Subject: Bench cutter for spinal rods

Hello,

We supply instruments to spinal surgery theatres. Surgeons trim implant rods and thick pins to length during the operation. Hand nippers pinch the ends and take two strong hands. We need a hand-worked bench cutter that stands on the sterile table. Our surgical instrument workshop will build 300 a year. It can't justify moulds or forging dies, but its fitters can do some hand fitting.

It must take rods of 3, 3.5, 4, 4.5, 4.75, 5, 5.5, 5.8, 6 and 6.35 mm, and leave ends within 2 degrees of square. The hardest 6.35 mm rod needs 22 kN to cut, and the everyday 5.5 mm titanium rod about 13 kN. One person should manage any of them with 300 N at the hand. We'd like 5,000 cuts before it needs regrinding.

The table is draped, so the cutter can't be clamped down and must not tip in use. It has to stay open by itself while both hands place the rod. At the end of the stroke a gloved hand needs 50 mm of clear space below it.

Closed, it must fit a tray space 450 mm long, 150 mm wide and 160 mm high. One nurse carries it, so 10 kg is the limit. The whole cutter goes through steam at 134 °C after every operation.

Two smaller things. Surgeons sometimes want a slight bend in a rod, without scoring it, at the same station. Some hospitals will also add their own length gauge on a 7.9 mm round bar, so please give it a place where it can be locked by hand.

Regards

**Design reasoning**

**Square ends, ten rod sizes**

The worst load is 22 kN across a 6.35 mm rod. Jaws that close on the rod from both sides would need no holes, but they wedge the metal apart and leave the pinched end that the customer wants to be rid of. I shear the rod instead, between two flat hardened faces that slide past each other, with a close hole in each face for every rod size.

The holes could stand in a row in a sliding plate, but a plate needs long guides that must stay tight under 22 kN. A ring of holes round a pivot needs only one round bearing. I put ten holes on a 26 mm radius, 32 degrees apart. The bores are 0.1 mm over their rods, and 0.15 mm over the 4.75 and 6.35 mm ones.

The fixed die is 24 mm thick and the moving die 15 mm. The moving die turns 8.1 degrees, which carries each hole 3.7 mm sideways. After the clearance that is 56 % of the thickest rod. Hard rod should crack through at a third to a half, so this is just enough, less the give of base and arm, which must be worked out. Soft thick rod or wire might not part, so trial cuts must settle that.

**Finding 22 kN in one hand**

At the 26 mm radius, 22 kN is 572 N·m. A single lever 397 mm long gives 15 to 1, so the hand would have to push over 1,400 N. Hydraulics would do it, but seals and fluid don't suit repeated steam at 134 °C. I use two levers in series.

The moving die becomes an arm 167 mm long. Its tip is pressed down by a handle block, which is anchored to a post on the base through a short link. The block's two pins are 24 mm apart. While the handle turns 57 degrees its end travels about 390 mm, so the mean ratio is 390 / 3.7, or about 105 to 1.

In mid-stroke, where the rod should take its peak load, the ratio is lower. With the hand 45 mm from the handle's end it is about 88 to 1, so 22,000 / 88 = 250 N before friction. I estimate 270 to 290 N with oiled joints, just under the 300 N asked. More leverage means less hole travel or a longer handle. Pins 29 mm apart and a handle 30 mm shorter would carry the holes 4.5 mm, but would take 360 to 380 N. To mend that by length alone, the shorter handle would have to grow by about 86 mm. The closed cutter would then be 467 mm long, too long for the tray, so the travel gives as well. Trial cuts must show that every 6.35 mm rod still parts, the softest too, and at no more than 300 N.

The arm's tip takes 572 N·m / 0.167 m = 3.4 kN square to the arm. With the push along the arm, its pin carries 3.6 kN. The pin overhangs the handle block, so 3.6 kN × 10.6 mm over 97 mm³ gives about 395 MPa. That is acceptable in 420 stainless at 50 HRC. The handle is 12.7 mm bar, and at the socket's mouth 290 N × 299 mm over 193 mm³ gives 450 MPa, which suits 44 HRC. The set screw's 4.2 mm cross hole inside the socket weakens the bar, and its stress is still to be worked out.

The link pulls up on the post with about 3.4 kN, and the base closes the circle of force. At the first die block screw the moment is 3.4 kN × 157 mm = 535 N·m. A 15 mm plate with the screw's sink taken out has 3,285 mm³ there, so it sees 163 MPa. A 10 mm plate would see over 360 MPa and bend for good in 304. A 25 mm plate would add 3.5 kg and break the mass limit.

**Keeping it on the table**

The handle runs back over the die block, so the hand presses down between the feet. A handle pointing away from the base would lift the other end at every cut.

I keep the stroke to 57 degrees. A longer one would crack the rod with the handle higher, and the hand would then push more sideways. I expect the hardest rod's peak load with the handle 22 to 37 degrees up. The base runs on under the grip and carries its end feet out with it, so the weight resists tipping with about 94 N × 0.24 m = 23 N·m. Pushed square to its shank at 37 degrees up, the cutter starts to lift at about 360 N, and the rod should want no more than 290 N. At 290 N the feet need a friction of 0.54 so as not to slide, which a trial must show. On a base 85 mm shorter it would lift at about 115 N.

Higher up it stands less, only about 230 N at 43 degrees, and the hardest rod may already want more there. Pressed within about 35 degrees of plumb it stands all the way down, for a few per cent more force. Nobody can count on that in theatre, so a trial on a drape must show that it also stands the square push which that rod takes higher up. That force must be worked out first. Past 230 N the linkage must be redrawn to crack the rod lower down, since the tray leaves the base only 8 mm and the mass limit 0.4 kg.

A straight handle would end over 190 mm above the table when closed. A 22 degree bend brings the grip nearly level, and the inside of the bend lands on the die block's crown as the closed stop.

To hold the handle up I squeeze a stainless wave washer behind the arm. A return spring would add a part that the hand must fight. The open handle needs about 0.4 N·m, and I estimate at least 0.6 N·m of friction.

**Lining up the holes**

The pairs must meet when the handle is up. I don't trust a chain of pins and bores to do that, so an M5 screw in the link meets a fixed pin in the post as the open stop. The fitter sets it with gauge pins in the holes, locks it, and laps the pairs through in line.

The gap between the dies is set by the pivot. Its nut clamps a thrust washer on a ground shoulder, which leaves the arm 0.06 mm in all, however hard the nut is tightened.

**Bend and gauge**

A channel-shaped pedestal under the arm carries two grooved rollers 43 mm apart. A rod lies across them, and a round-nosed tongue on the arm comes down between them. A 6.35 mm rod that yields at 900 MPa bends fully at 900 MPa × 43 mm³ × 4 / 43 mm = 3.6 kN, or 320 N·m at the arm, less than the hardest cut. Below the ring, the die block has an 8 mm hole for the gauge bar, with an M5 thumb screw from the side.

**Making 300 a year**

Everything starts as bar or plate.

- **Dies:** these are 420C, which has the carbon for 54 HRC, the hardness I want for 5,000 cuts. They are milled and drilled soft, hardened through, then ground on the shear faces and pivot bores. The die block's dowel holes are ground too, since hardening moves their pitch. Threads are cut before hardening.
- **Link, handle block and handle:** 420 at 44 HRC. The handle is bent soft.
- **Pins, rollers and axles:** turned, hardened to 50 HRC and ground, with reliefs at the ground shoulders.
- **Pivot, post and pedestal:** 420 bar bought already tempered. Only the pivot's journal is hardened further.
- **Base:** milled 304 plate.

The thrust washer, lock screw and thumb screw are turned in the workshop. The other screws and washers, and the nuts, clips, dowels and silicone feet, are bought. All the metal is stainless, with no glue or plating.

**Putting it together**

Dowels go into the base first, then the pedestal with its rollers. The link is pinned in the post, and the post is screwed on from below. The pivot is pressed into the die block, and the arm, thrust washer and nut follow. That head then goes on its dowels. The handle, with its block and pins, slides on from the front into link and arm. Washers and lock nuts close it from behind. Thumb screw and feet come last, then the stop is set.

**Against the brief**

- **Ten rod sizes:** met at nominal bores. A drilled hole at its upper tolerance may leave the largest rod 0.24 mm loose, and lapping adds to that.
- **Ends within 2 degrees:** to be tested. That looseness over the 15 mm arm lets a rod lean about 1 degree.
- **300 N at the hand:** to be tested. By the sums the hardest 6.35 mm rod takes 270 to 290 N, and a 13 kN rod 160 to 170 N. The same trial cuts must show that the softest 6.35 mm rod parts.
- **5,000 cuts:** to be tested.
- **No tipping:** to be tested. At the hardest rod's peak load the cutter stands about 360 N against 290 N, but with the handle higher a square push could still lift it.
- **Stays open:** to be tested.
- **Hand clearance:** met, 92 mm from base to grip at the handle's end, so 50 mm and 42 mm for the fingers.
- **Tray space:** met, 442 × 102 × 143 mm in 450 × 150 × 160 mm.
- **10 kg:** met, about 9.6 kg (base 5.1, die block 1.45, arm 1.3, the rest 1.75). The first cutter must be weighed, since that leaves little to spare.
- **Steam at 134 °C:** not met yet. The materials stand it, but steam must be shown to reach the blind holes. Heated, the base outgrows the die block by about 0.05 mm between dowels with 0.03 mm of play, so one of the block's two dowel holes must become a short slot along the base. The joints run steel on steel and must be oiled before each cycle.
- **Bend without scoring:** not met yet. The tongue's nose has no groove across it, so 3.6 kN on one point would dent the rod. It needs one like the rollers', then a trial.
- **Gauge bar:** met, an 8 mm hole for the 7.9 mm bar. The thumb screw is stainless in stainless and could gall, so it must stay finger-tight.

design.py (build123d, millimetres) builds the pieces and their assembly, and ends with product, the parts list, where each made piece names the folder of its shop programs. Its other words: bodies: what moves as one, the first standing still; joins: how the copies of a body hold; joints: a tree, each at 0 in the pose drawn; holds_by: the pair that keeps a setting, or hand, or load; stops: copies that meet at the end of a range; loops: pins that close a linkage; order: each copy with the way it comes from, and how far; show: about six seconds of the product at work; comes_out: pulls right out; yearly: how many are made in a year; spec: the ratings, loads, sizes and flows of such a product.

FILE: design.py
"""Table-top rod cutter: a compound lever turns one ring of die holes past another."""
from math import acos, atan2, degrees, sqrt

from build123d import *


EDGE, BIG_EDGE = 0.5, 1  # chamfers
PRESS, RUN = 0.03, 0.04  # a shaft is so much over its hole, or under it

# Base, and the places of its three stations
BASE_L, BASE_W, BASE_T = 435, 101.6, 15
BASE_X = 42.5  # its middle: it runs on under the grip, against tipping
BLOCK_X, PEDESTAL_X, POST_X = 22.5, -67, -154.5
SHEAR_Y = 3  # the block's rear face, where the rod is cut
SCREW_D, SCREW_L, SCREW_HOLE = 8, 16, 9  # ISO 4762 M8, class A4-80, from below
SINK_D, SINK_DEPTH, TAP_DEPTH = 14, 8.5, 14.5
DOWEL_D, DOWEL_L, DOWEL_OUT, DOWEL_DEPTH = 6, 16, 8, 9  # ISO 2338, captive between blind holes
DOWEL_TIGHT_D, DOWEL_SLIP_D = 5.98, 6.03  # in the base, and in block and post: reamed, but ground in the hardened block
PAD_D, PAD_T, PAD_POCKET, PAD_INSET = 20, 5, 3, 13  # non-slip silicone feet, sunk in the underside
PAD_SCREW_D, PAD_SCREW_L, PAD_WEB, PAD_TAP_DEPTH = 4, 8, 2, 9.5  # ISO 7380 M4

# Die block
HEAD_R, PIVOT_H, BLOCK_T = 41, 72.5, 24
ROD_HOLES = (3.1, 3.6, 4.1, 4.6, 4.9, 5.1, 5.6, 5.9, 6.1, 6.5)  # rods 3, 3.5, 4, 4.5, 4.75, 5, 5.5, 5.8, 6, 6.35
RING_R, RING_START, RING_STEP = 26, 29, 32
GAUGE_D, GAUGE_X, GAUGE_H = 8, 30.5, 21  # takes a length gauge's bar; none is fitted
BLOCK_SCREWS, BLOCK_DOWELS = (-20, 0, 20), (-33, 33)

# Pivot
PIVOT_HEAD_D, RECESS_D = 27, 28
PIVOT_D, PIVOT_HEAD_T, RECESS_R = 20, 6, 0.762
PIVOT_THREAD, PIVOT_THREAD_L, PIVOT_RELIEF_D, PIVOT_RELIEF_W = 16, 24, 13, 4  # M16
SPANNER_D, SPANNER_R, SPANNER_DEPTH, SPANNER_HOLES = 3.2, 8.3, 4, 3
THRUST_D, THRUST_BORE, THRUST_T = 36, 16.5, 6
NUT_AF, NUT_T = 24, 14.8  # ISO 4032 M16
DIE_GAP = 0.03  # on each side of the arm, fixed by the pivot's shoulder
UNDERCUT_W, UNDERCUT = 1.5, 0.3  # at ground shoulders

# Cutting arm
ARM_T, ARM_BELLY, ROOT_R = 15, 22.5, 5
EYE_R, HEEL_R = 9, 12  # the tip, behind the handle block
OIL_D = 4  # leads instrument oil to the journal
LUG_W, LUG_H = 24, 7.5
TONGUE_W, TONGUE_H, TONGUE_R = 9, 10.5, 5  # bends a rod between the rollers

# Handle block and handle
NOSE_X, NOSE_H, LEAN = -166.5, 71.5, 16
STROKE = 57  # short, so that a rod cracks with the handle low and the hand pressing down over the base
NOSE_R, FORK_L, FORK_T = 15, 54, 16
PIN_SPAN, PIN_OFFSET = 21.7, 5.4
SOCKET_D, SOCKET_DEPTH, SPIGOT_L = 12.5, 21, 22  # the handle's ground end is pressed in
SET_D, SET_L, SET_X, DOG_D, DOG_L, DOG_HOLE = 6, 12, 42, 4, 3.25, 4.2  # ISO 4028 M6 keys the handle from below
HANDLE_D, BEND_R, BEND, GRIP_L = 12.7, 120, 22, 198

# Linkage pins and the screw that locks the nose pin
PIN_AF, PIN_HEAD_T = 11, 6
PIN_D, PIN_THREAD, PIN_THREAD_L, RELIEF_D, RELIEF_W = 10, 6, 10, 4.6, 1.5  # M6 tails
PIN_NUT_AF, PIN_NUT_T = 10, 6  # ISO 7042 M6
WASHER_D, WASHER_T, SIDE_PLAY = 18, 1.6, 0.2  # ISO 7092 M10 behind the handle block, ISO 7093 M6 under the nuts
WAVE_D, WAVE_T, WAVE_ROOM = 21, 1, 1.5  # DIN 137 B M10, drawn flat: squeezed from a free 2.1 or more, its friction keeps the handle up
LOCK_X, LOCK_NECK_D, LOCK_NECK_L, LOCK_AF, LOCK_HEAD_T = 6.5, 10, 12, 13, 4
LOCK_D, LOCK_L, LOCK_THREAD_L = 6, 24, 10  # M6
LOCK_HOLE, LOCK_HOLE_DEPTH, NOTCH_D = 6.1, 15, 6.35  # its plain shank lies in a notch in the nose pin's side

# Post and link
POST_W, POST_FRONT, POST_BACK = 20, -25, 22
LINK_PIN_H, STOP_PIN_H, STUB_D, STUB_L = 28, 45, 8, 4  # the stubs are the post pins' heads
POST_PIN_D, CLIP_D, CLIP_T, CLIP_GROOVE, CLIP_END = 7, 6, 0.7, 0.75, 1.5  # DIN 6799 clip
POST_SLOT, POST_FLOOR, POST_SCREWS, POST_DOWELS = 10.3, 18, (-8, 14), (-19, 3)
LINK_T, LINK_R, SLOT_W, SLOT_WALL = 10, 9, 9.525, 4
STOP_D, STOP_L, STOP_NUT_AF, STOP_NUT_T = 5, 10, 8, 2.5  # ISO 4026 M5 and ISO 4035 in the link, set to line up the die holes

# Bending pedestal
PEDESTAL_W, PEDESTAL_L, PEDESTAL_H, CHANNEL_W, CHANNEL_FLOOR = 25, 63, 35.5, 14, 15
ROLLER_D, ROLLER_W, ROLLER_H, GROOVE_R, GROOVE_DEPTH = 19, 13.5, 26, 4, 2.5
AXLE_D, AXLE_L, KNURL_D, KNURL_HOLE, KNURL_L = 6, 20, 7.06, 7, 4.5
ROLLERS, PEDESTAL_SCREWS = (-21.5, 21.5), (-12, 12)

# Thumb screw, M5, which clamps a gauge bar
THUMB_D, THUMB_PITCH, THUMB_L, THUMB_BACK = 5, 0.8, 22.5, 10
THUMB_RELIEF_D, COLLAR_D, COLLAR_T, KNOB_D, KNOB_T = 3.9, 10, 2.5, 18.5, 4.5


def polar(radius, angle):
    return Vector(radius, 0).rotate(Axis.Z, angle)


def heading(v):
    return degrees(atan2(v.Y, v.X))


def corner_d(across_flats):
    return across_flats * 2 / sqrt(3)


# The linkage seen from the front, closed
UNDERSIDE = PAD_T - PAD_POCKET
DECK = UNDERSIDE + BASE_T
PIVOT = Vector(BLOCK_X, DECK + PIVOT_H)
FOOT = Vector(POST_X, DECK + LINK_PIN_H)
NOSE = Vector(NOSE_X, DECK + NOSE_H)
FORK_PINS = (Vector(0, PIN_OFFSET), Vector(PIN_SPAN, -PIN_OFFSET))
NOSE_PIN, ARM_PIN = (NOSE + pin.rotate(Axis.Z, LEAN) for pin in FORK_PINS)
EYE, LINK_EYE = ARM_PIN - PIVOT, NOSE_PIN - FOOT
LINK_L = LINK_EYE.length

# Open, the handle has turned by STROKE and the stop screw in the link meets the upper post pin.
# The moving holes travel 58 % of the thickest rod, which cracks through at a third to a half
_crank = (ARM_PIN - NOSE_PIN).rotate(Axis.Z, STROKE)
_span = FOOT + _crank - PIVOT
_corner = degrees(acos((EYE.length**2 + _span.length**2 - LINK_L**2) / (2 * EYE.length * _span.length)))
ARM_SWING = (heading(EYE) - heading(_span) + _corner) % 360
LINK_SWING = heading(LINK_EYE) - heading(PIVOT + EYE.rotate(Axis.Z, -ARM_SWING) - _crank - FOOT)
SLOT_R = STOP_PIN_H - LINK_PIN_H
SLOT_CLOSED = 90 - heading(LINK_EYE)
STOP_TIP = polar(SLOT_R, SLOT_CLOSED + LINK_SWING) + (0, (POST_PIN_D - RUN) / 2)

# Closed, the inside of the handle's bend lies on the block's crown
_crown = (PIVOT - NOSE).rotate(Axis.Z, -LEAN)
SOCKET_X = FORK_L - SOCKET_DEPTH
SHANK_L = _crown.X - sqrt((BEND_R - HANDLE_D / 2 - HEAD_R) ** 2 - (BEND_R + _crown.Y) ** 2) - SOCKET_X

# Front to back
BLOCK_Y = SHEAR_Y - BLOCK_T / 2
ARM_Y = SHEAR_Y + DIE_GAP + ARM_T / 2
FORK_Y = SHEAR_Y + DIE_GAP - WASHER_T - FORK_T / 2
LINK_Y = SHEAR_Y + DIE_GAP + SIDE_PLAY + LINK_T / 2
SEAT_L = BLOCK_T - PIVOT_HEAD_T
JOURNAL_L = SEAT_L + ARM_T + 2 * DIE_GAP
NOSE_PIN_L = FORK_T + WASHER_T + LINK_T + 2 * SIDE_PLAY
POST_PIN_L = POST_BACK - POST_FRONT + SIDE_PLAY
ARM_PIN_L = FORK_T + WASHER_T + ARM_T + WAVE_ROOM

BASE_SCREWS = [
    *[(BLOCK_X + x, BLOCK_Y) for x in BLOCK_SCREWS],
    *[(PEDESTAL_X, ARM_Y + y) for y in PEDESTAL_SCREWS],
    *[(POST_X, y) for y in POST_SCREWS],
]
BASE_DOWELS = [*[(BLOCK_X + x, BLOCK_Y) for x in BLOCK_DOWELS], *[(POST_X, y) for y in POST_DOWELS]]
PADS = [(BASE_X + i * (BASE_L / 2 - PAD_INSET), j * (BASE_W / 2 - PAD_INSET)) for i in (-1, 1) for j in (-1, 1)]
GAUGE = Vector(GAUGE_X, GAUGE_H - PIVOT_H)
LUG_X = PEDESTAL_X - BLOCK_X
TONGUE_Y = -ARM_BELLY - LUG_H - TONGUE_H
ON_TOP = (Align.CENTER, Align.CENTER, Align.MIN)
HANGING = (Align.CENTER, Align.MAX)


def ring(turned=0):
    """Places of the rod holes, from the smallest to the largest."""
    return [polar(RING_R, RING_START + k * RING_STEP + turned) for k in range(len(ROD_HOLES))]


def rims(part, *ends):
    """The outlines of a part's lowest (0) and highest (-1) faces."""
    return [edge for end in ends for edge in part.faces().sort_by(Axis.Z)[end].outer_wire().edges()]


def base_outline():
    with BuildSketch() as outline:
        with Locations((BASE_X, 0)):
            Rectangle(BASE_L, BASE_W)
        chamfer(outline.vertices(), BIG_EDGE)
    return outline.face()


def make_base():
    with BuildPart() as base:
        extrude(base_outline(), BASE_T)
        chamfer(rims(base, 0, -1), BIG_EDGE)
        with Locations(*[Location((x, y, 0), (180, 0, 0)) for x, y in BASE_SCREWS]):
            CounterBoreHole(SCREW_HOLE / 2, SINK_D / 2, SINK_DEPTH)
        with Locations(*[Location((x, y, 0), (180, 0, 0)) for x, y in PADS]):
            CounterBoreHole(PAD_SCREW_D / 2, PAD_D / 2, PAD_POCKET, PAD_POCKET + PAD_TAP_DEPTH)
        with Locations(*[(x, y, BASE_T) for x, y in BASE_DOWELS]):
            Hole(DOWEL_TIGHT_D / 2, DOWEL_DEPTH)
    return base.part


def arch(radius, height):
    """A round top about the origin, on straight sides."""
    with BuildSketch() as outline:
        Circle(radius)
        Rectangle(2 * radius, height, align=HANGING)
    return outline.face()


def make_die_block():
    """The fixed die. Its shear face is z = 0, where the rod holes keep square edges."""
    with BuildPart() as block:
        extrude(arch(HEAD_R, PIVOT_H), BLOCK_T)
        chamfer(rims(block, -1), BIG_EDGE)
        chamfer(rims(block, 0), EDGE)
        with Locations((0, 0, BLOCK_T)):
            Hole(RECESS_D / 2, PIVOT_HEAD_T)
        fillet(block.edges(Select.LAST).sort_by(Axis.Z)[0], RECESS_R)
        with Locations((0, 0, SEAT_L)):
            CounterSinkHole(PIVOT_D / 2, PIVOT_D / 2 + EDGE, counter_sink_angle=90)
        for place, d in [*zip(ring(), ROD_HOLES), (GAUGE, GAUGE_D)]:
            with Locations(place + (0, 0, BLOCK_T)):
                CounterSinkHole(d / 2, d / 2 + EDGE, counter_sink_angle=90)
        with Locations(Plane.XZ.offset(PIVOT_H)):
            with Locations(*[(x, BLOCK_T / 2) for x in BLOCK_SCREWS]):
                Hole(SCREW_D / 2, TAP_DEPTH)
            with Locations(*[(x, BLOCK_T / 2) for x in BLOCK_DOWELS]):
                Hole(DOWEL_SLIP_D / 2, DOWEL_DEPTH)
        with Locations(Plane.YZ.offset(HEAD_R)), Locations((GAUGE.Y, BLOCK_T - THUMB_BACK)):
            Hole(THUMB_D / 2, HEAD_R - GAUGE_X)
    return block.part


def arm_outline():
    with BuildSketch() as outline:
        with BuildLine():  # the taper is stretched round head, eye, heel and belly
            CenterArc((0, 0), HEAD_R, 60, 60)
            CenterArc(EYE, EYE_R, 90, 120)
            CenterArc((EYE.X + HEEL_R * 2 / 3, HEEL_R - ARM_BELLY), HEEL_R, 170, 100)  # clear of link and post
            Line((EYE.X + HEEL_R * 2 / 3, -ARM_BELLY), (0, -ARM_BELLY))
        make_hull()
        Circle(HEAD_R)
        with Locations((LUG_X, -ARM_BELLY)):
            Rectangle(LUG_W, LUG_H, align=HANGING)
            Rectangle(TONGUE_W, LUG_H + TONGUE_H, align=HANGING)
        _, lug, belly, *_ = outline.vertices().group_by(Axis.Y)
        fillet(lug.sort_by(Axis.X)[1:3] + belly.sort_by(Axis.X)[1:], ROOT_R)
    return outline.face()


def make_cutting_arm():
    """The moving die. Its shear face is z = ARM_T; its holes meet the block's when the handle is up."""
    with BuildPart() as arm:
        extrude(arm_outline(), ARM_T, dir=(0, 0, 1))
        fillet(arm.edges().filter_by(Axis.X).group_by(Axis.Y)[0], TONGUE_R)
        Hole(PIVOT_D / 2)
        with Locations(EYE):
            Hole(PIN_D / 2)
        for place, d in zip(ring(ARM_SWING), ROD_HOLES):
            with Locations(Location(place, (180, 0, 0))):
                CounterSinkHole(d / 2, d / 2 + EDGE, counter_sink_angle=90)
        with Locations(Plane.YZ.offset(HEAD_R)), Locations((0, ARM_T / 2)):
            Hole(OIL_D / 2, HEAD_R)
    return arm.part


def shank(*steps):
    """Turns a shank down from z = 0 in steps of (diameter, length)."""
    z = 0
    for d, length in steps:
        z -= length
        with Locations((0, 0, z)):
            Cylinder(d / 2, length, align=ON_TOP)


def make_pivot():
    """Tight in the block, free in the arm. The nut clamps the thrust washer on its shoulder, while a pin spanner holds the head."""
    with BuildPart() as pivot:
        Cylinder(PIVOT_HEAD_D / 2, PIVOT_HEAD_T, align=ON_TOP)
        chamfer(rims(pivot, 0, -1), EDGE)
        shank((PIVOT_D - 2 * UNDERCUT, UNDERCUT_W), (PIVOT_D + PRESS, SEAT_L - 2 * UNDERCUT_W),
              (PIVOT_D - 2 * UNDERCUT, UNDERCUT_W), (PIVOT_D - RUN, JOURNAL_L - SEAT_L),
              (PIVOT_RELIEF_D, PIVOT_RELIEF_W), (PIVOT_THREAD, PIVOT_THREAD_L - PIVOT_RELIEF_W))
        chamfer(rims(pivot, 0), (PIVOT_THREAD - PIVOT_RELIEF_D) / 2)
        with Locations((0, 0, PIVOT_HEAD_T)), PolarLocations(SPANNER_R, SPANNER_HOLES):
            Hole(SPANNER_D / 2, SPANNER_DEPTH)
    return pivot.part


def make_thrust_washer():
    with BuildPart() as washer:
        Cylinder(THRUST_D / 2, THRUST_T, align=ON_TOP)
        chamfer(rims(washer, 0, -1), EDGE)
        Hole(THRUST_BORE / 2)
    return washer.part


def post_outline():
    return Plane.XZ.offset(-POST_BACK) * Pos(0, STOP_PIN_H) * arch(POST_W / 2, STOP_PIN_H)


def make_post():
    with BuildPart() as post:
        extrude(post_outline(), POST_BACK - POST_FRONT)
        chamfer(post.faces().sort_by(Axis.Y)[0].edges(), EDGE)
        with Locations((0, LINK_Y, POST_FLOOR)):
            Box(POST_W, POST_SLOT, STOP_PIN_H, align=ON_TOP, mode=Mode.SUBTRACT)
        with Locations(Plane.XZ), Locations((0, LINK_PIN_H), (0, STOP_PIN_H)):
            Hole(POST_PIN_D / 2)
        with Locations(*[(0, y) for y in POST_SCREWS]):
            Hole(SCREW_D / 2, TAP_DEPTH)
        with Locations(*[(0, y) for y in POST_DOWELS]):
            Hole(DOWEL_SLIP_D / 2, DOWEL_DEPTH)
    return post.part


def make_post_pin():
    """Held between its head and a clip behind the post."""
    with BuildPart() as pin:
        Cylinder(STUB_D / 2, STUB_L, align=ON_TOP)
        shank((POST_PIN_D - 2 * UNDERCUT, UNDERCUT_W), (POST_PIN_D - RUN, POST_PIN_L - UNDERCUT_W),
              (CLIP_D, CLIP_GROOVE), (POST_PIN_D - RUN, CLIP_END))
        chamfer(rims(pin, 0, -1), EDGE)
    return pin.part


def slot_arc():
    """The upper post pin runs in a slot along this arc, clear of its walls."""
    return Edge.make_circle(SLOT_R, start_angle=SLOT_CLOSED, end_angle=SLOT_CLOSED + LINK_SWING)


def link_outline():
    with BuildSketch() as outline:
        SlotArc(slot_arc(), SLOT_W + 2 * SLOT_WALL)
        with Locations((0, 0), (LINK_L, 0)):
            Circle(LINK_R)
        make_hull()
    return outline.face()


def make_link():
    with BuildPart() as link:
        with BuildSketch():
            add(link_outline())
            SlotArc(slot_arc(), SLOT_W, mode=Mode.SUBTRACT)
        extrude(amount=LINK_T)
        Hole(POST_PIN_D / 2)
        with Locations((LINK_L, 0)):
            Hole(PIN_D / 2)
        with Locations(Plane.XZ.offset(-LINK_R)), Locations((STOP_TIP.X, LINK_T / 2)):
            Hole(STOP_D / 2, LINK_R)
    return link.part


def fork_outline():
    return arch(NOSE_R, FORK_L).rotate(Axis.Z, 90)


def make_handle_block():
    with BuildPart() as fork:
        extrude(fork_outline(), FORK_T / 2, both=True)
        chamfer(rims(fork, 0, -1), EDGE)
        with Locations(*FORK_PINS):
            Hole(PIN_D / 2)
        with Locations(Plane.YZ.offset(FORK_L)):
            Hole(SOCKET_D / 2, SOCKET_DEPTH)
        with Locations(Plane.XZ.offset(NOSE_R)), Locations((SET_X, 0)):
            Hole(SET_D / 2, NOSE_R)
        with Locations(Location((LOCK_X, NOSE_R, 0), (-90, 0, 0))):
            CounterBoreHole(LOCK_D / 2, LOCK_HOLE / 2, LOCK_HOLE_DEPTH)
    return fork.part


def make_handle():
    with BuildPart() as handle:
        with BuildLine() as path:
            straight = Line((0, 0), (SHANK_L, 0))
            bend = JernArc(straight @ 1, straight % 1, BEND_R, -BEND)
            PolarLine(bend @ 1, GRIP_L, -BEND)
        with BuildSketch(Plane.YZ):
            Circle(HANDLE_D / 2)
        sweep(path=path.wire())
        chamfer(handle.faces().filter_by(GeomType.PLANE).edges(), BIG_EDGE)
        with BuildSketch(Plane.YZ):
            Circle(HANDLE_D)
            Circle((SOCKET_D + PRESS) / 2, mode=Mode.SUBTRACT)
        extrude(amount=SPIGOT_L, mode=Mode.SUBTRACT)
        with Locations(Plane.XZ), Locations((SET_X - SOCKET_X, 0)):
            Cylinder(DOG_HOLE / 2, 2 * HANDLE_D, mode=Mode.SUBTRACT)
    return handle.part


def hexagon(across_flats):
    with BuildSketch() as outline:
        RegularPolygon(across_flats / 2, 6, major_radius=False)
    return outline.face()


def hex_head(across_flats, height):
    """A hexagon head on z = 0, its corners turned off at the top."""
    with BuildPart() as head:
        Cylinder(corner_d(across_flats) / 2 + EDGE, height, align=ON_TOP)
        chamfer(rims(head, -1), 2 * EDGE)
        extrude(hexagon(across_flats), height, mode=Mode.INTERSECT)
    return head.part


def linkage_pin(*steps):
    """A hexagon head, a shank, and a threaded tail whose self-locking nut seats a washer on the shank's shoulder."""
    with BuildPart() as pin:
        add(hex_head(PIN_AF, PIN_HEAD_T))
        shank((PIN_D - 2 * UNDERCUT, UNDERCUT_W), *steps, (RELIEF_D, RELIEF_W), (PIN_THREAD, PIN_THREAD_L - RELIEF_W))
        chamfer(rims(pin, 0), (PIN_THREAD - RELIEF_D) / 2)
    return pin.part


def make_nose_pin():
    """Free in the link. The lock screw in its notch keeps it from turning in the handle block."""
    with BuildPart() as pin:
        add(linkage_pin((PIN_D - RUN, NOSE_PIN_L - UNDERCUT_W)))
        with Locations(Plane.XZ), Locations((LOCK_X, -FORK_T / 2)):
            Hole(NOTCH_D / 2)
    return pin.part


def make_arm_pin():
    """Tight in the handle block, free in the arm."""
    return linkage_pin((PIN_D + PRESS, FORK_T - 2 * UNDERCUT_W), (PIN_D - RUN, ARM_PIN_L - FORK_T + UNDERCUT_W))


def make_lock_screw():
    """Its neck seats on the handle block."""
    with BuildPart() as screw:
        add(hex_head(LOCK_AF, LOCK_HEAD_T))
        shank((LOCK_NECK_D, LOCK_NECK_L), (LOCK_D, LOCK_L))
        chamfer(rims(screw, 0), (LOCK_D - RELIEF_D) / 2)
    return screw.part


def make_pedestal():
    with BuildPart() as pedestal:
        Box(PEDESTAL_W, PEDESTAL_L, PEDESTAL_H, align=ON_TOP)
        with Locations((0, 0, CHANNEL_FLOOR)):
            Box(CHANNEL_W, PEDESTAL_L, PEDESTAL_H, align=ON_TOP, mode=Mode.SUBTRACT)
        with Locations(Plane.YZ.offset(PEDESTAL_W / 2)), Locations(*[(y, ROLLER_H) for y in ROLLERS]):
            CounterBoreHole(AXLE_D / 2, KNURL_HOLE / 2, KNURL_L)
        with Locations(*[(0, y) for y in PEDESTAL_SCREWS]):
            Hole(SCREW_D / 2, CHANNEL_FLOOR)
    return pedestal.part


def make_roller():
    with BuildPart() as roller:
        Cylinder(ROLLER_D / 2, ROLLER_W)
        chamfer(rims(roller, 0, -1), EDGE)
        Torus(ROLLER_D / 2 - GROOVE_DEPTH + GROOVE_R, GROOVE_R, mode=Mode.SUBTRACT)
        Hole(AXLE_D / 2)
    return roller.part

def make_roller_axle():
    """Its head is knurled, and pressed into the pedestal."""
    with BuildPart() as axle:
        Cylinder(KNURL_D / 2, KNURL_L, align=ON_TOP)
        shank((AXLE_D - 2 * UNDERCUT, UNDERCUT_W), (AXLE_D - RUN, AXLE_L - UNDERCUT_W))
        chamfer(rims(axle, 0, -1), EDGE)
    return axle.part


def make_thumb_screw():
    """The knob's rim is knurled."""
    with BuildPart() as screw:
        Cylinder(KNOB_D / 2, KNOB_T, align=ON_TOP)
        chamfer(rims(screw, 0, -1), EDGE)
        shank((COLLAR_D, COLLAR_T), (THUMB_RELIEF_D, RELIEF_W), (THUMB_D, THUMB_L - RELIEF_W))
        chamfer(rims(screw, 0), (THUMB_D - THUMB_RELIEF_D) / 2)
    return screw.part

def make_cap_screw():
    """ISO 4762 M8."""
    with BuildPart() as screw:
        Cylinder(13 / 2, SCREW_D, align=ON_TOP)
        shank((SCREW_D, SCREW_L))
        chamfer(rims(screw, 0, -1), 0.6)
        extrude(Plane.XY.offset(SCREW_D) * hexagon(6), -4.4, mode=Mode.SUBTRACT)
    return screw.part


def make_set_screw():
    """ISO 4028 M6. Its dog stands in the handle's cross hole, and its cone bears on the hole's rim."""
    with BuildPart() as screw:
        shank((SET_D, SET_L - DOG_L))
        chamfer(rims(screw, 0), (SET_D - DOG_D) / 2)
        shank((DOG_D, SET_L))
        extrude(hexagon(3), -3, mode=Mode.SUBTRACT)
    return screw.part


def make_stop_screw():
    """ISO 4026 M5."""
    with BuildPart() as screw:
        shank((STOP_D, STOP_L))
        chamfer(rims(screw, 0), EDGE)
        extrude(hexagon(2.5), -2.5, mode=Mode.SUBTRACT)
    return screw.part


def make_foot():
    """A recessed bumper, with its screw's head sunk in the sole."""
    with BuildPart() as foot:
        Cylinder(PAD_D / 2, PAD_T, align=ON_TOP)
        fillet(rims(foot, -1), BIG_EDGE)
        with Locations((0, 0, PAD_T)):
            CounterBoreHole(PAD_SCREW_D / 2 + 0.1, PAD_SCREW_D, PAD_T - PAD_WEB)
    return foot.part


def make_foot_screw():
    """ISO 7380 M4."""
    with BuildPart() as screw:
        Cylinder(7.6 / 2, 2.2, align=ON_TOP)
        fillet(rims(screw, -1), 1.8)
        shank((PAD_SCREW_D, PAD_SCREW_L))
        chamfer(rims(screw, 0), 0.4)
        extrude(Plane.XY.offset(2.2) * hexagon(2.5), -1.3, mode=Mode.SUBTRACT)
    return screw.part


def make_nut(d, across_flats, height):
    """ISO 4032, 4035 or 7042."""
    with BuildPart() as nut:
        Cylinder(corner_d(across_flats) / 2, height, align=ON_TOP)
        chamfer(rims(nut, 0, -1), d / 10)
        extrude(hexagon(across_flats), height, mode=Mode.INTERSECT)
        Hole(d / 2)
    return nut.part


def make_washer(bore, outside=WASHER_D, thickness=WASHER_T):
    """ISO 7092, ISO 7093, or DIN 137 drawn flat."""
    with BuildPart() as washer:
        Cylinder(outside / 2, thickness, align=ON_TOP)
        Hole(bore / 2)
    return washer.part


def make_clip():
    """DIN 6799."""
    with BuildPart() as clip:
        with BuildSketch():
            Circle(CLIP_D)
            Circle(CLIP_D / 2, mode=Mode.SUBTRACT)
            Rectangle(5.3, 2 * CLIP_D, align=HANGING, mode=Mode.SUBTRACT)
        extrude(amount=CLIP_T)
    return clip.part


def make_dowel():
    """ISO 2338."""
    with BuildPart() as dowel:
        Cylinder(DOWEL_D / 2, DOWEL_L, align=ON_TOP)
        chamfer(rims(dowel, 0, -1), 0.6)
    return dowel.part


def at(point, y):
    return point.X, y, point.Y


def to_front(point, y, angle=0):
    """A piece's z points at the user."""
    return Location(at(point, y), (90, 0, angle))


def to_back(point, y):
    return Location(at(point, y), (-90, 0, 0))


FORK_PLACE = to_front(NOSE, FORK_Y, LEAN)
LINK_PLACE = to_front(FOOT, LINK_Y + LINK_T / 2, heading(LINK_EYE))
FORK_FRONT, FORK_BACK = FORK_Y - FORK_T / 2, FORK_Y + FORK_T / 2
PIN_TAILS = ((NOSE_PIN, FORK_FRONT + NOSE_PIN_L), (ARM_PIN, FORK_FRONT + ARM_PIN_L))
THRUST_Y = SHEAR_Y - SEAT_L + JOURNAL_L
POST_PINS = [Vector(POST_X, DECK + h) for h in (LINK_PIN_H, STOP_PIN_H)]
LOCK_TIP = LOCK_NECK_L + LOCK_L
THUMB_TIP = Vector(BLOCK_X + GAUGE_X + GAUGE_D / 2, SHEAR_Y - BLOCK_T + THUMB_BACK, DECK + GAUGE_H)

if __name__ == "__main__":
    cap_screw, dowel, post_pin, clip = make_cap_screw(), make_dowel(), make_post_pin(), make_clip()
    roller, axle, spacer = make_roller(), make_roller_axle(), make_washer(10.5)
    pin_washer, pin_nut = make_washer(6.4), make_nut(PIN_THREAD, PIN_NUT_AF, PIN_NUT_T)
    foot, foot_screw = make_foot(), make_foot_screw()
    assembly = Compound(children=[
        Location((0, 0, UNDERSIDE)) * make_base(),  # Base-1
        to_front(PIVOT, SHEAR_Y) * make_die_block(),  # Die block-1
        to_front(PIVOT, ARM_Y + ARM_T / 2) * make_cutting_arm(),  # Cutting arm-1
        to_front(PIVOT, SHEAR_Y - SEAT_L) * make_pivot(),  # Pivot-1
        to_back(PIVOT, THRUST_Y) * make_thrust_washer(),  # Thrust washer-1
        to_back(PIVOT, THRUST_Y + THRUST_T) * make_nut(PIVOT_THREAD, NUT_AF, NUT_T),  # Pivot nut-1
        Location((POST_X, 0, DECK)) * make_post(),  # Post-1
        *[to_front(pin, POST_FRONT) * post_pin for pin in POST_PINS],  # Post pin
        *[to_back(pin, POST_FRONT + POST_PIN_L) * Rot(0, 0, 90) * clip for pin in POST_PINS],  # Pin clip
        LINK_PLACE * make_link(),  # Link-1
        LINK_PLACE * Location(STOP_TIP + (0, STOP_L, LINK_T / 2), (-90, 0, 0)) * make_stop_screw(),  # Stop screw-1
        LINK_PLACE * Location((STOP_TIP.X, LINK_R, LINK_T / 2), (-90, 0, 0)) * make_nut(STOP_D, STOP_NUT_AF, STOP_NUT_T),  # Stop nut-1
        FORK_PLACE * make_handle_block(),  # Handle block-1
        FORK_PLACE * Location((SOCKET_X, 0, 0)) * make_handle(),  # Handle-1
        FORK_PLACE * Location((SET_X, DOG_L - SET_L + (DOG_HOLE - DOG_D - SOCKET_D) / 2, 0), (90, 0, 0)) * make_set_screw(),  # Set screw-1
        to_front(NOSE_PIN, FORK_FRONT, LEAN) * make_nose_pin(),  # Nose pin-1
        to_front(ARM_PIN, FORK_FRONT, LEAN) * make_arm_pin(),  # Arm pin-1
        *[to_back(pin, FORK_BACK) * spacer for pin in (NOSE_PIN, ARM_PIN)],  # Spacer washer
        to_back(ARM_PIN, ARM_Y + ARM_T / 2) * make_washer(10.5, WAVE_D, WAVE_T),  # Wave washer-1
        *[to_back(pin, y) * pin_washer for pin, y in PIN_TAILS],  # Pin washer
        *[to_back(pin, y + WASHER_T) * pin_nut for pin, y in PIN_TAILS],  # Pin nut
        FORK_PLACE * Location((LOCK_X, NOSE_R + LOCK_NECK_L, 0), (-90, 0, 0)) * make_lock_screw(),  # Lock screw-1
        Location((PEDESTAL_X, ARM_Y, DECK)) * make_pedestal(),  # Pedestal-1
        *[Location((PEDESTAL_X, ARM_Y + y, DECK + ROLLER_H), (0, 90, 0)) * roller for y in ROLLERS],  # Roller
        *[Location((PEDESTAL_X + PEDESTAL_W / 2 - KNURL_L, ARM_Y + y, DECK + ROLLER_H), (0, 90, 0)) * axle for y in ROLLERS],  # Roller axle
        Location(THUMB_TIP + (THUMB_L + COLLAR_T, 0, 0), (0, 90, 0)) * make_thumb_screw(),  # Thumb screw-1
        *[Location((x, y, UNDERSIDE + SINK_DEPTH), (180, 0, 0)) * cap_screw for x, y in BASE_SCREWS],  # Base screw
        *[Location((x, y, DECK + DOWEL_OUT - DOWEL_L)) * dowel for x, y in BASE_DOWELS],  # Base dowel
        *[Location((x, y, PAD_T), (180, 0, 0)) * foot for x, y in PADS],  # Foot
        *[Location((x, y, PAD_T - PAD_WEB), (180, 0, 0)) * foot_screw for x, y in PADS],  # Foot screw
    ])


def made(folder, grade, finish="satin stainless steel", **more):
    return {"folder": folder, "material": f"stainless steel {grade}", "finish": finish, **more}


def bought(name, grade=304, **more):
    return {"bought": name, "material": f"stainless steel {grade}", "finish": "stainless steel", **more}


def thread(male, d, pitch, start, end):
    return {"male": male, "d": d, "pitch": pitch, "from": start, "to": end}


def put(way, travel, *copies):
    return {"put": list(copies), "from": way, "travel": travel}


def several(name, count):
    return [f"{name}-{k + 1}" for k in range(count)]


UP, DOWN, FRONT, BACK, RIGHT = (0, 0, 1), (0, 0, -1), (0, -1, 0), (0, 1, 0), (1, 0, 0)
ALONG_HANDLE, OVER_HANDLE, UNDER_HANDLE = (at(polar(1, LEAN + turn), 0) for turn in (0, 90, -90))
BESIDE_LINK = at(polar(1, heading(LINK_EYE) + 90), 0)
LIFT = STROKE + ARM_SWING  # the handle's turn against the arm
SHEAR_FORCE, HAND_FORCE = 22000, 290
POLISHED = "polished stainless steel"

product = {
    "name": "Table-top rod cutter",
    "yearly": 300,
    # Die block and cutting arm are 420C (1.4034, 0.45 % carbon), bought annealed
    # Pivot, post and pedestal are 420A (1.4021) as sold quenched and tempered (QT800, yield 600)
    "pieces": {
        "Base": made("base", 304),
        "Die block": made("die_block", 420, threads=[thread(False, THUMB_D, THUMB_PITCH, (HEAD_R, GAUGE.Y, BLOCK_T - THUMB_BACK), (GAUGE_X, GAUGE.Y, BLOCK_T - THUMB_BACK))]),
        "Cutting arm": made("cutting_arm", 420),
        "Pivot": made("pivot", 420),
        "Thrust washer": made("thrust_washer", 420),
        "Post": made("post", 420),
        "Post pin": made("post_pin", 420, POLISHED),
        "Link": made("link", 420),
        "Handle block": made("handle_block", 420, threads=[thread(False, LOCK_D, 1, (LOCK_X, NOSE_R - LOCK_HOLE_DEPTH, 0), (LOCK_X, -NOSE_R, 0))]),
        "Handle": made("handle", 420, POLISHED),
        "Nose pin": made("nose_pin", 420, POLISHED),
        "Arm pin": made("arm_pin", 420, POLISHED),
        "Lock screw": made("lock_screw", 420, threads=[thread(True, LOCK_D, 1, (0, 0, -LOCK_TIP), (0, 0, LOCK_THREAD_L - LOCK_TIP))]),
        "Pedestal": made("pedestal", 420),
        "Roller": made("roller", 420, POLISHED),
        "Roller axle": made("roller_axle", 420),
        "Thumb screw": made("thumb_screw", 420, POLISHED, threads=[thread(True, THUMB_D, THUMB_PITCH, (0, 0, -COLLAR_T - THUMB_L), (0, 0, -COLLAR_T))]),
        "Pivot nut": bought(f"ISO4032 M{PIVOT_THREAD}"),
        "Stop screw": bought(f"ISO4026 M{STOP_D}x{STOP_L}", 316),
        "Stop nut": bought(f"ISO4035 M{STOP_D}"),
        "Pin clip": bought(f"DIN6799 {CLIP_D}"),
        "Set screw": bought(f"dog point set screw ISO 4028 M{SET_D} x {SET_L}", 316, threads=[thread(True, SET_D, 1, (0, 0, 0), (0, 0, DOG_L - SET_L))]),
        "Spacer washer": bought(f"small washer ISO 7092 M{PIN_D}"),
        "Wave washer": {**bought(f"wave spring washer DIN 137 B M{PIN_D}"), "material": "stainless spring steel 301"},
        "Pin washer": bought(f"large washer ISO 7093 M{PIN_THREAD}"),
        "Pin nut": bought(f"all-metal lock nut ISO 7042 M{PIN_THREAD}", threads=[thread(False, PIN_THREAD, 1, (0, 0, 0), (0, 0, PIN_NUT_T))]),
        "Base screw": bought(f"ISO4762 M{SCREW_D}x{SCREW_L}", 316),
        "Base dowel": bought(f"ISO2338 {DOWEL_D}x{DOWEL_L}"),
        "Foot": {"bought": f"recessed silicone bumper {PAD_D} x {PAD_T}", "material": "silicone", "finish": "grey rubber"},
        "Foot screw": bought(f"ISO7380 M{PAD_SCREW_D}x{PAD_SCREW_L}", 316),
    },
    "bodies": {
        "frame": ["Base-1"],
        "arm": ["Cutting arm-1"],
        "link": ["Link-1", "Stop screw-1", "Stop nut-1"],
        # The spacer and wave washers are free to turn on their own
        "handle": ["Handle block-1", "Handle-1", "Set screw-1", "Nose pin-1", "Arm pin-1", "Lock screw-1",
                   "Wave washer-1", *several("Spacer washer", 2), *several("Pin washer", 2), *several("Pin nut", 2)],
        "front roller": ["Roller-1"],
        "rear roller": ["Roller-2"],
        "thumb screw": ["Thumb screw-1"],
    },
    "joins": [
        ["Pivot-1", "Die block-1", "press"],
        ["Arm pin-1", "Handle block-1", "press"],
        ["Handle-1", "Handle block-1", "press"],
        *[[axle, "Pedestal-1", "press"] for axle in several("Roller axle", 2)],
        *[[dowel, "Base-1", "press"] for dowel in several("Base dowel", 4)],
    ],
    "joints": [
        {"name": "die", "type": "hinge", "on": "frame", "moves": "arm", "at": at(PIVOT, ARM_Y), "axis": BACK},
        {"name": "handle", "type": "hinge", "on": "arm", "moves": "handle", "at": at(ARM_PIN, ARM_Y), "axis": FRONT,
         "range": [0, LIFT], "holds_by": ["Wave washer-1", "Cutting arm-1"]},
        {"name": "link", "type": "hinge", "on": "handle", "moves": "link", "at": at(NOSE_PIN, LINK_Y), "axis": BACK},
        *[{"name": name, "type": "hinge", "on": "frame", "moves": name, "at": (PEDESTAL_X, ARM_Y + y, DECK + ROLLER_H), "axis": RIGHT}
          for name, y in zip(("front roller", "rear roller"), ROLLERS)],
        {"name": "gauge clamp", "type": "screw", "on": "frame", "moves": "thumb screw", "at": THUMB_TIP, "axis": (-1, 0, 0),
         "pitch": THUMB_PITCH, "range": [-3000, 3300], "comes_out": True},  # from off its thread to across the gauge hole
    ],
    "loops": [{"between": ["link", "frame"], "at": at(FOOT, LINK_Y), "axis": BACK}],
    "stops": [
        {"joint": "handle", "at": 0, "between": ["Handle-1", "Die block-1"]},
        {"joint": "handle", "at": LIFT, "between": ["Stop screw-1", "Post pin-2"]},
    ],
    "order": [
        {"put": ["Base-1"]},
        put(UP, 25, *several("Base dowel", 4)),
        {"group": "pedestal", "steps": [
            {"put": ["Pedestal-1"]}, put(UP, 30, "Roller-1", "Roller-2"), put(RIGHT, 35, "Roller axle-1", "Roller axle-2")]},
        put(UP, 30, "@pedestal"),
        put(DOWN, 30, "Base screw-4", "Base screw-5"),
        {"group": "link", "steps": [{"put": ["Link-1"]}, put(BESIDE_LINK, 15, "Stop screw-1"), put(BESIDE_LINK, 10, "Stop nut-1")]},
        {"group": "post", "steps": [
            {"put": ["Post-1"]}, put(UP, 50, "@link"), put(FRONT, 55, "Post pin-1", "Post pin-2"),
            put((-1, 0, 0), 15, "Pin clip-1", "Pin clip-2")]},
        put(UP, 30, "@post"),
        put(DOWN, 30, "Base screw-6", "Base screw-7"),
        {"group": "head", "steps": [
            {"put": ["Die block-1"]}, put(FRONT, 75, "Pivot-1"), put(BACK, 55, "Cutting arm-1"),
            put(BACK, 40, "Thrust washer-1"), put(BACK, 35, "Pivot nut-1")]},
        put(UP, 50, "@head"),
        put(DOWN, 30, "Base screw-1", "Base screw-2", "Base screw-3"),
        {"group": "lever", "steps": [
            {"put": ["Handle block-1"]}, put(FRONT, 50, "Arm pin-1"), put(ALONG_HANDLE, 30, "Handle-1"), put(UNDER_HANDLE, 20, "Set screw-1"),
            put(FRONT, 45, "Nose pin-1"), put(OVER_HANDLE, 30, "Lock screw-1"),
            put(BACK, 35, "Spacer washer-1", "Spacer washer-2")]},
        put(FRONT, 60, "@lever"),
        put(BACK, 20, "Wave washer-1"),
        put(BACK, 20, *several("Pin washer", 2)),
        put(BACK, 20, *several("Pin nut", 2)),
        put(RIGHT, 20, "Thumb screw-1"),
        put(DOWN, 10, *several("Foot", 4)),
        put(DOWN, 15, *several("Foot screw", 4)),
    ],
    "show": [
        {"move": {"handle": LIFT}, "seconds": 2},
        {"move": {"gauge clamp": 720}, "seconds": 1},
        {"move": {"handle": 0}, "seconds": 2.5},
        {"move": {"gauge clamp": 0}, "seconds": 0.5},
    ],
    "spec": {
        "work": [{"drive": "handle", "by": "arm", "out": "die", "travel": 8, "newtons": SHEAR_FORCE * RING_R}],  # N mm
        "loads": [{"joint": "handle", "newtons": HAND_FORCE}],  # with the handle high, thick rods may want a push within 35 degrees of plumb
    },
}
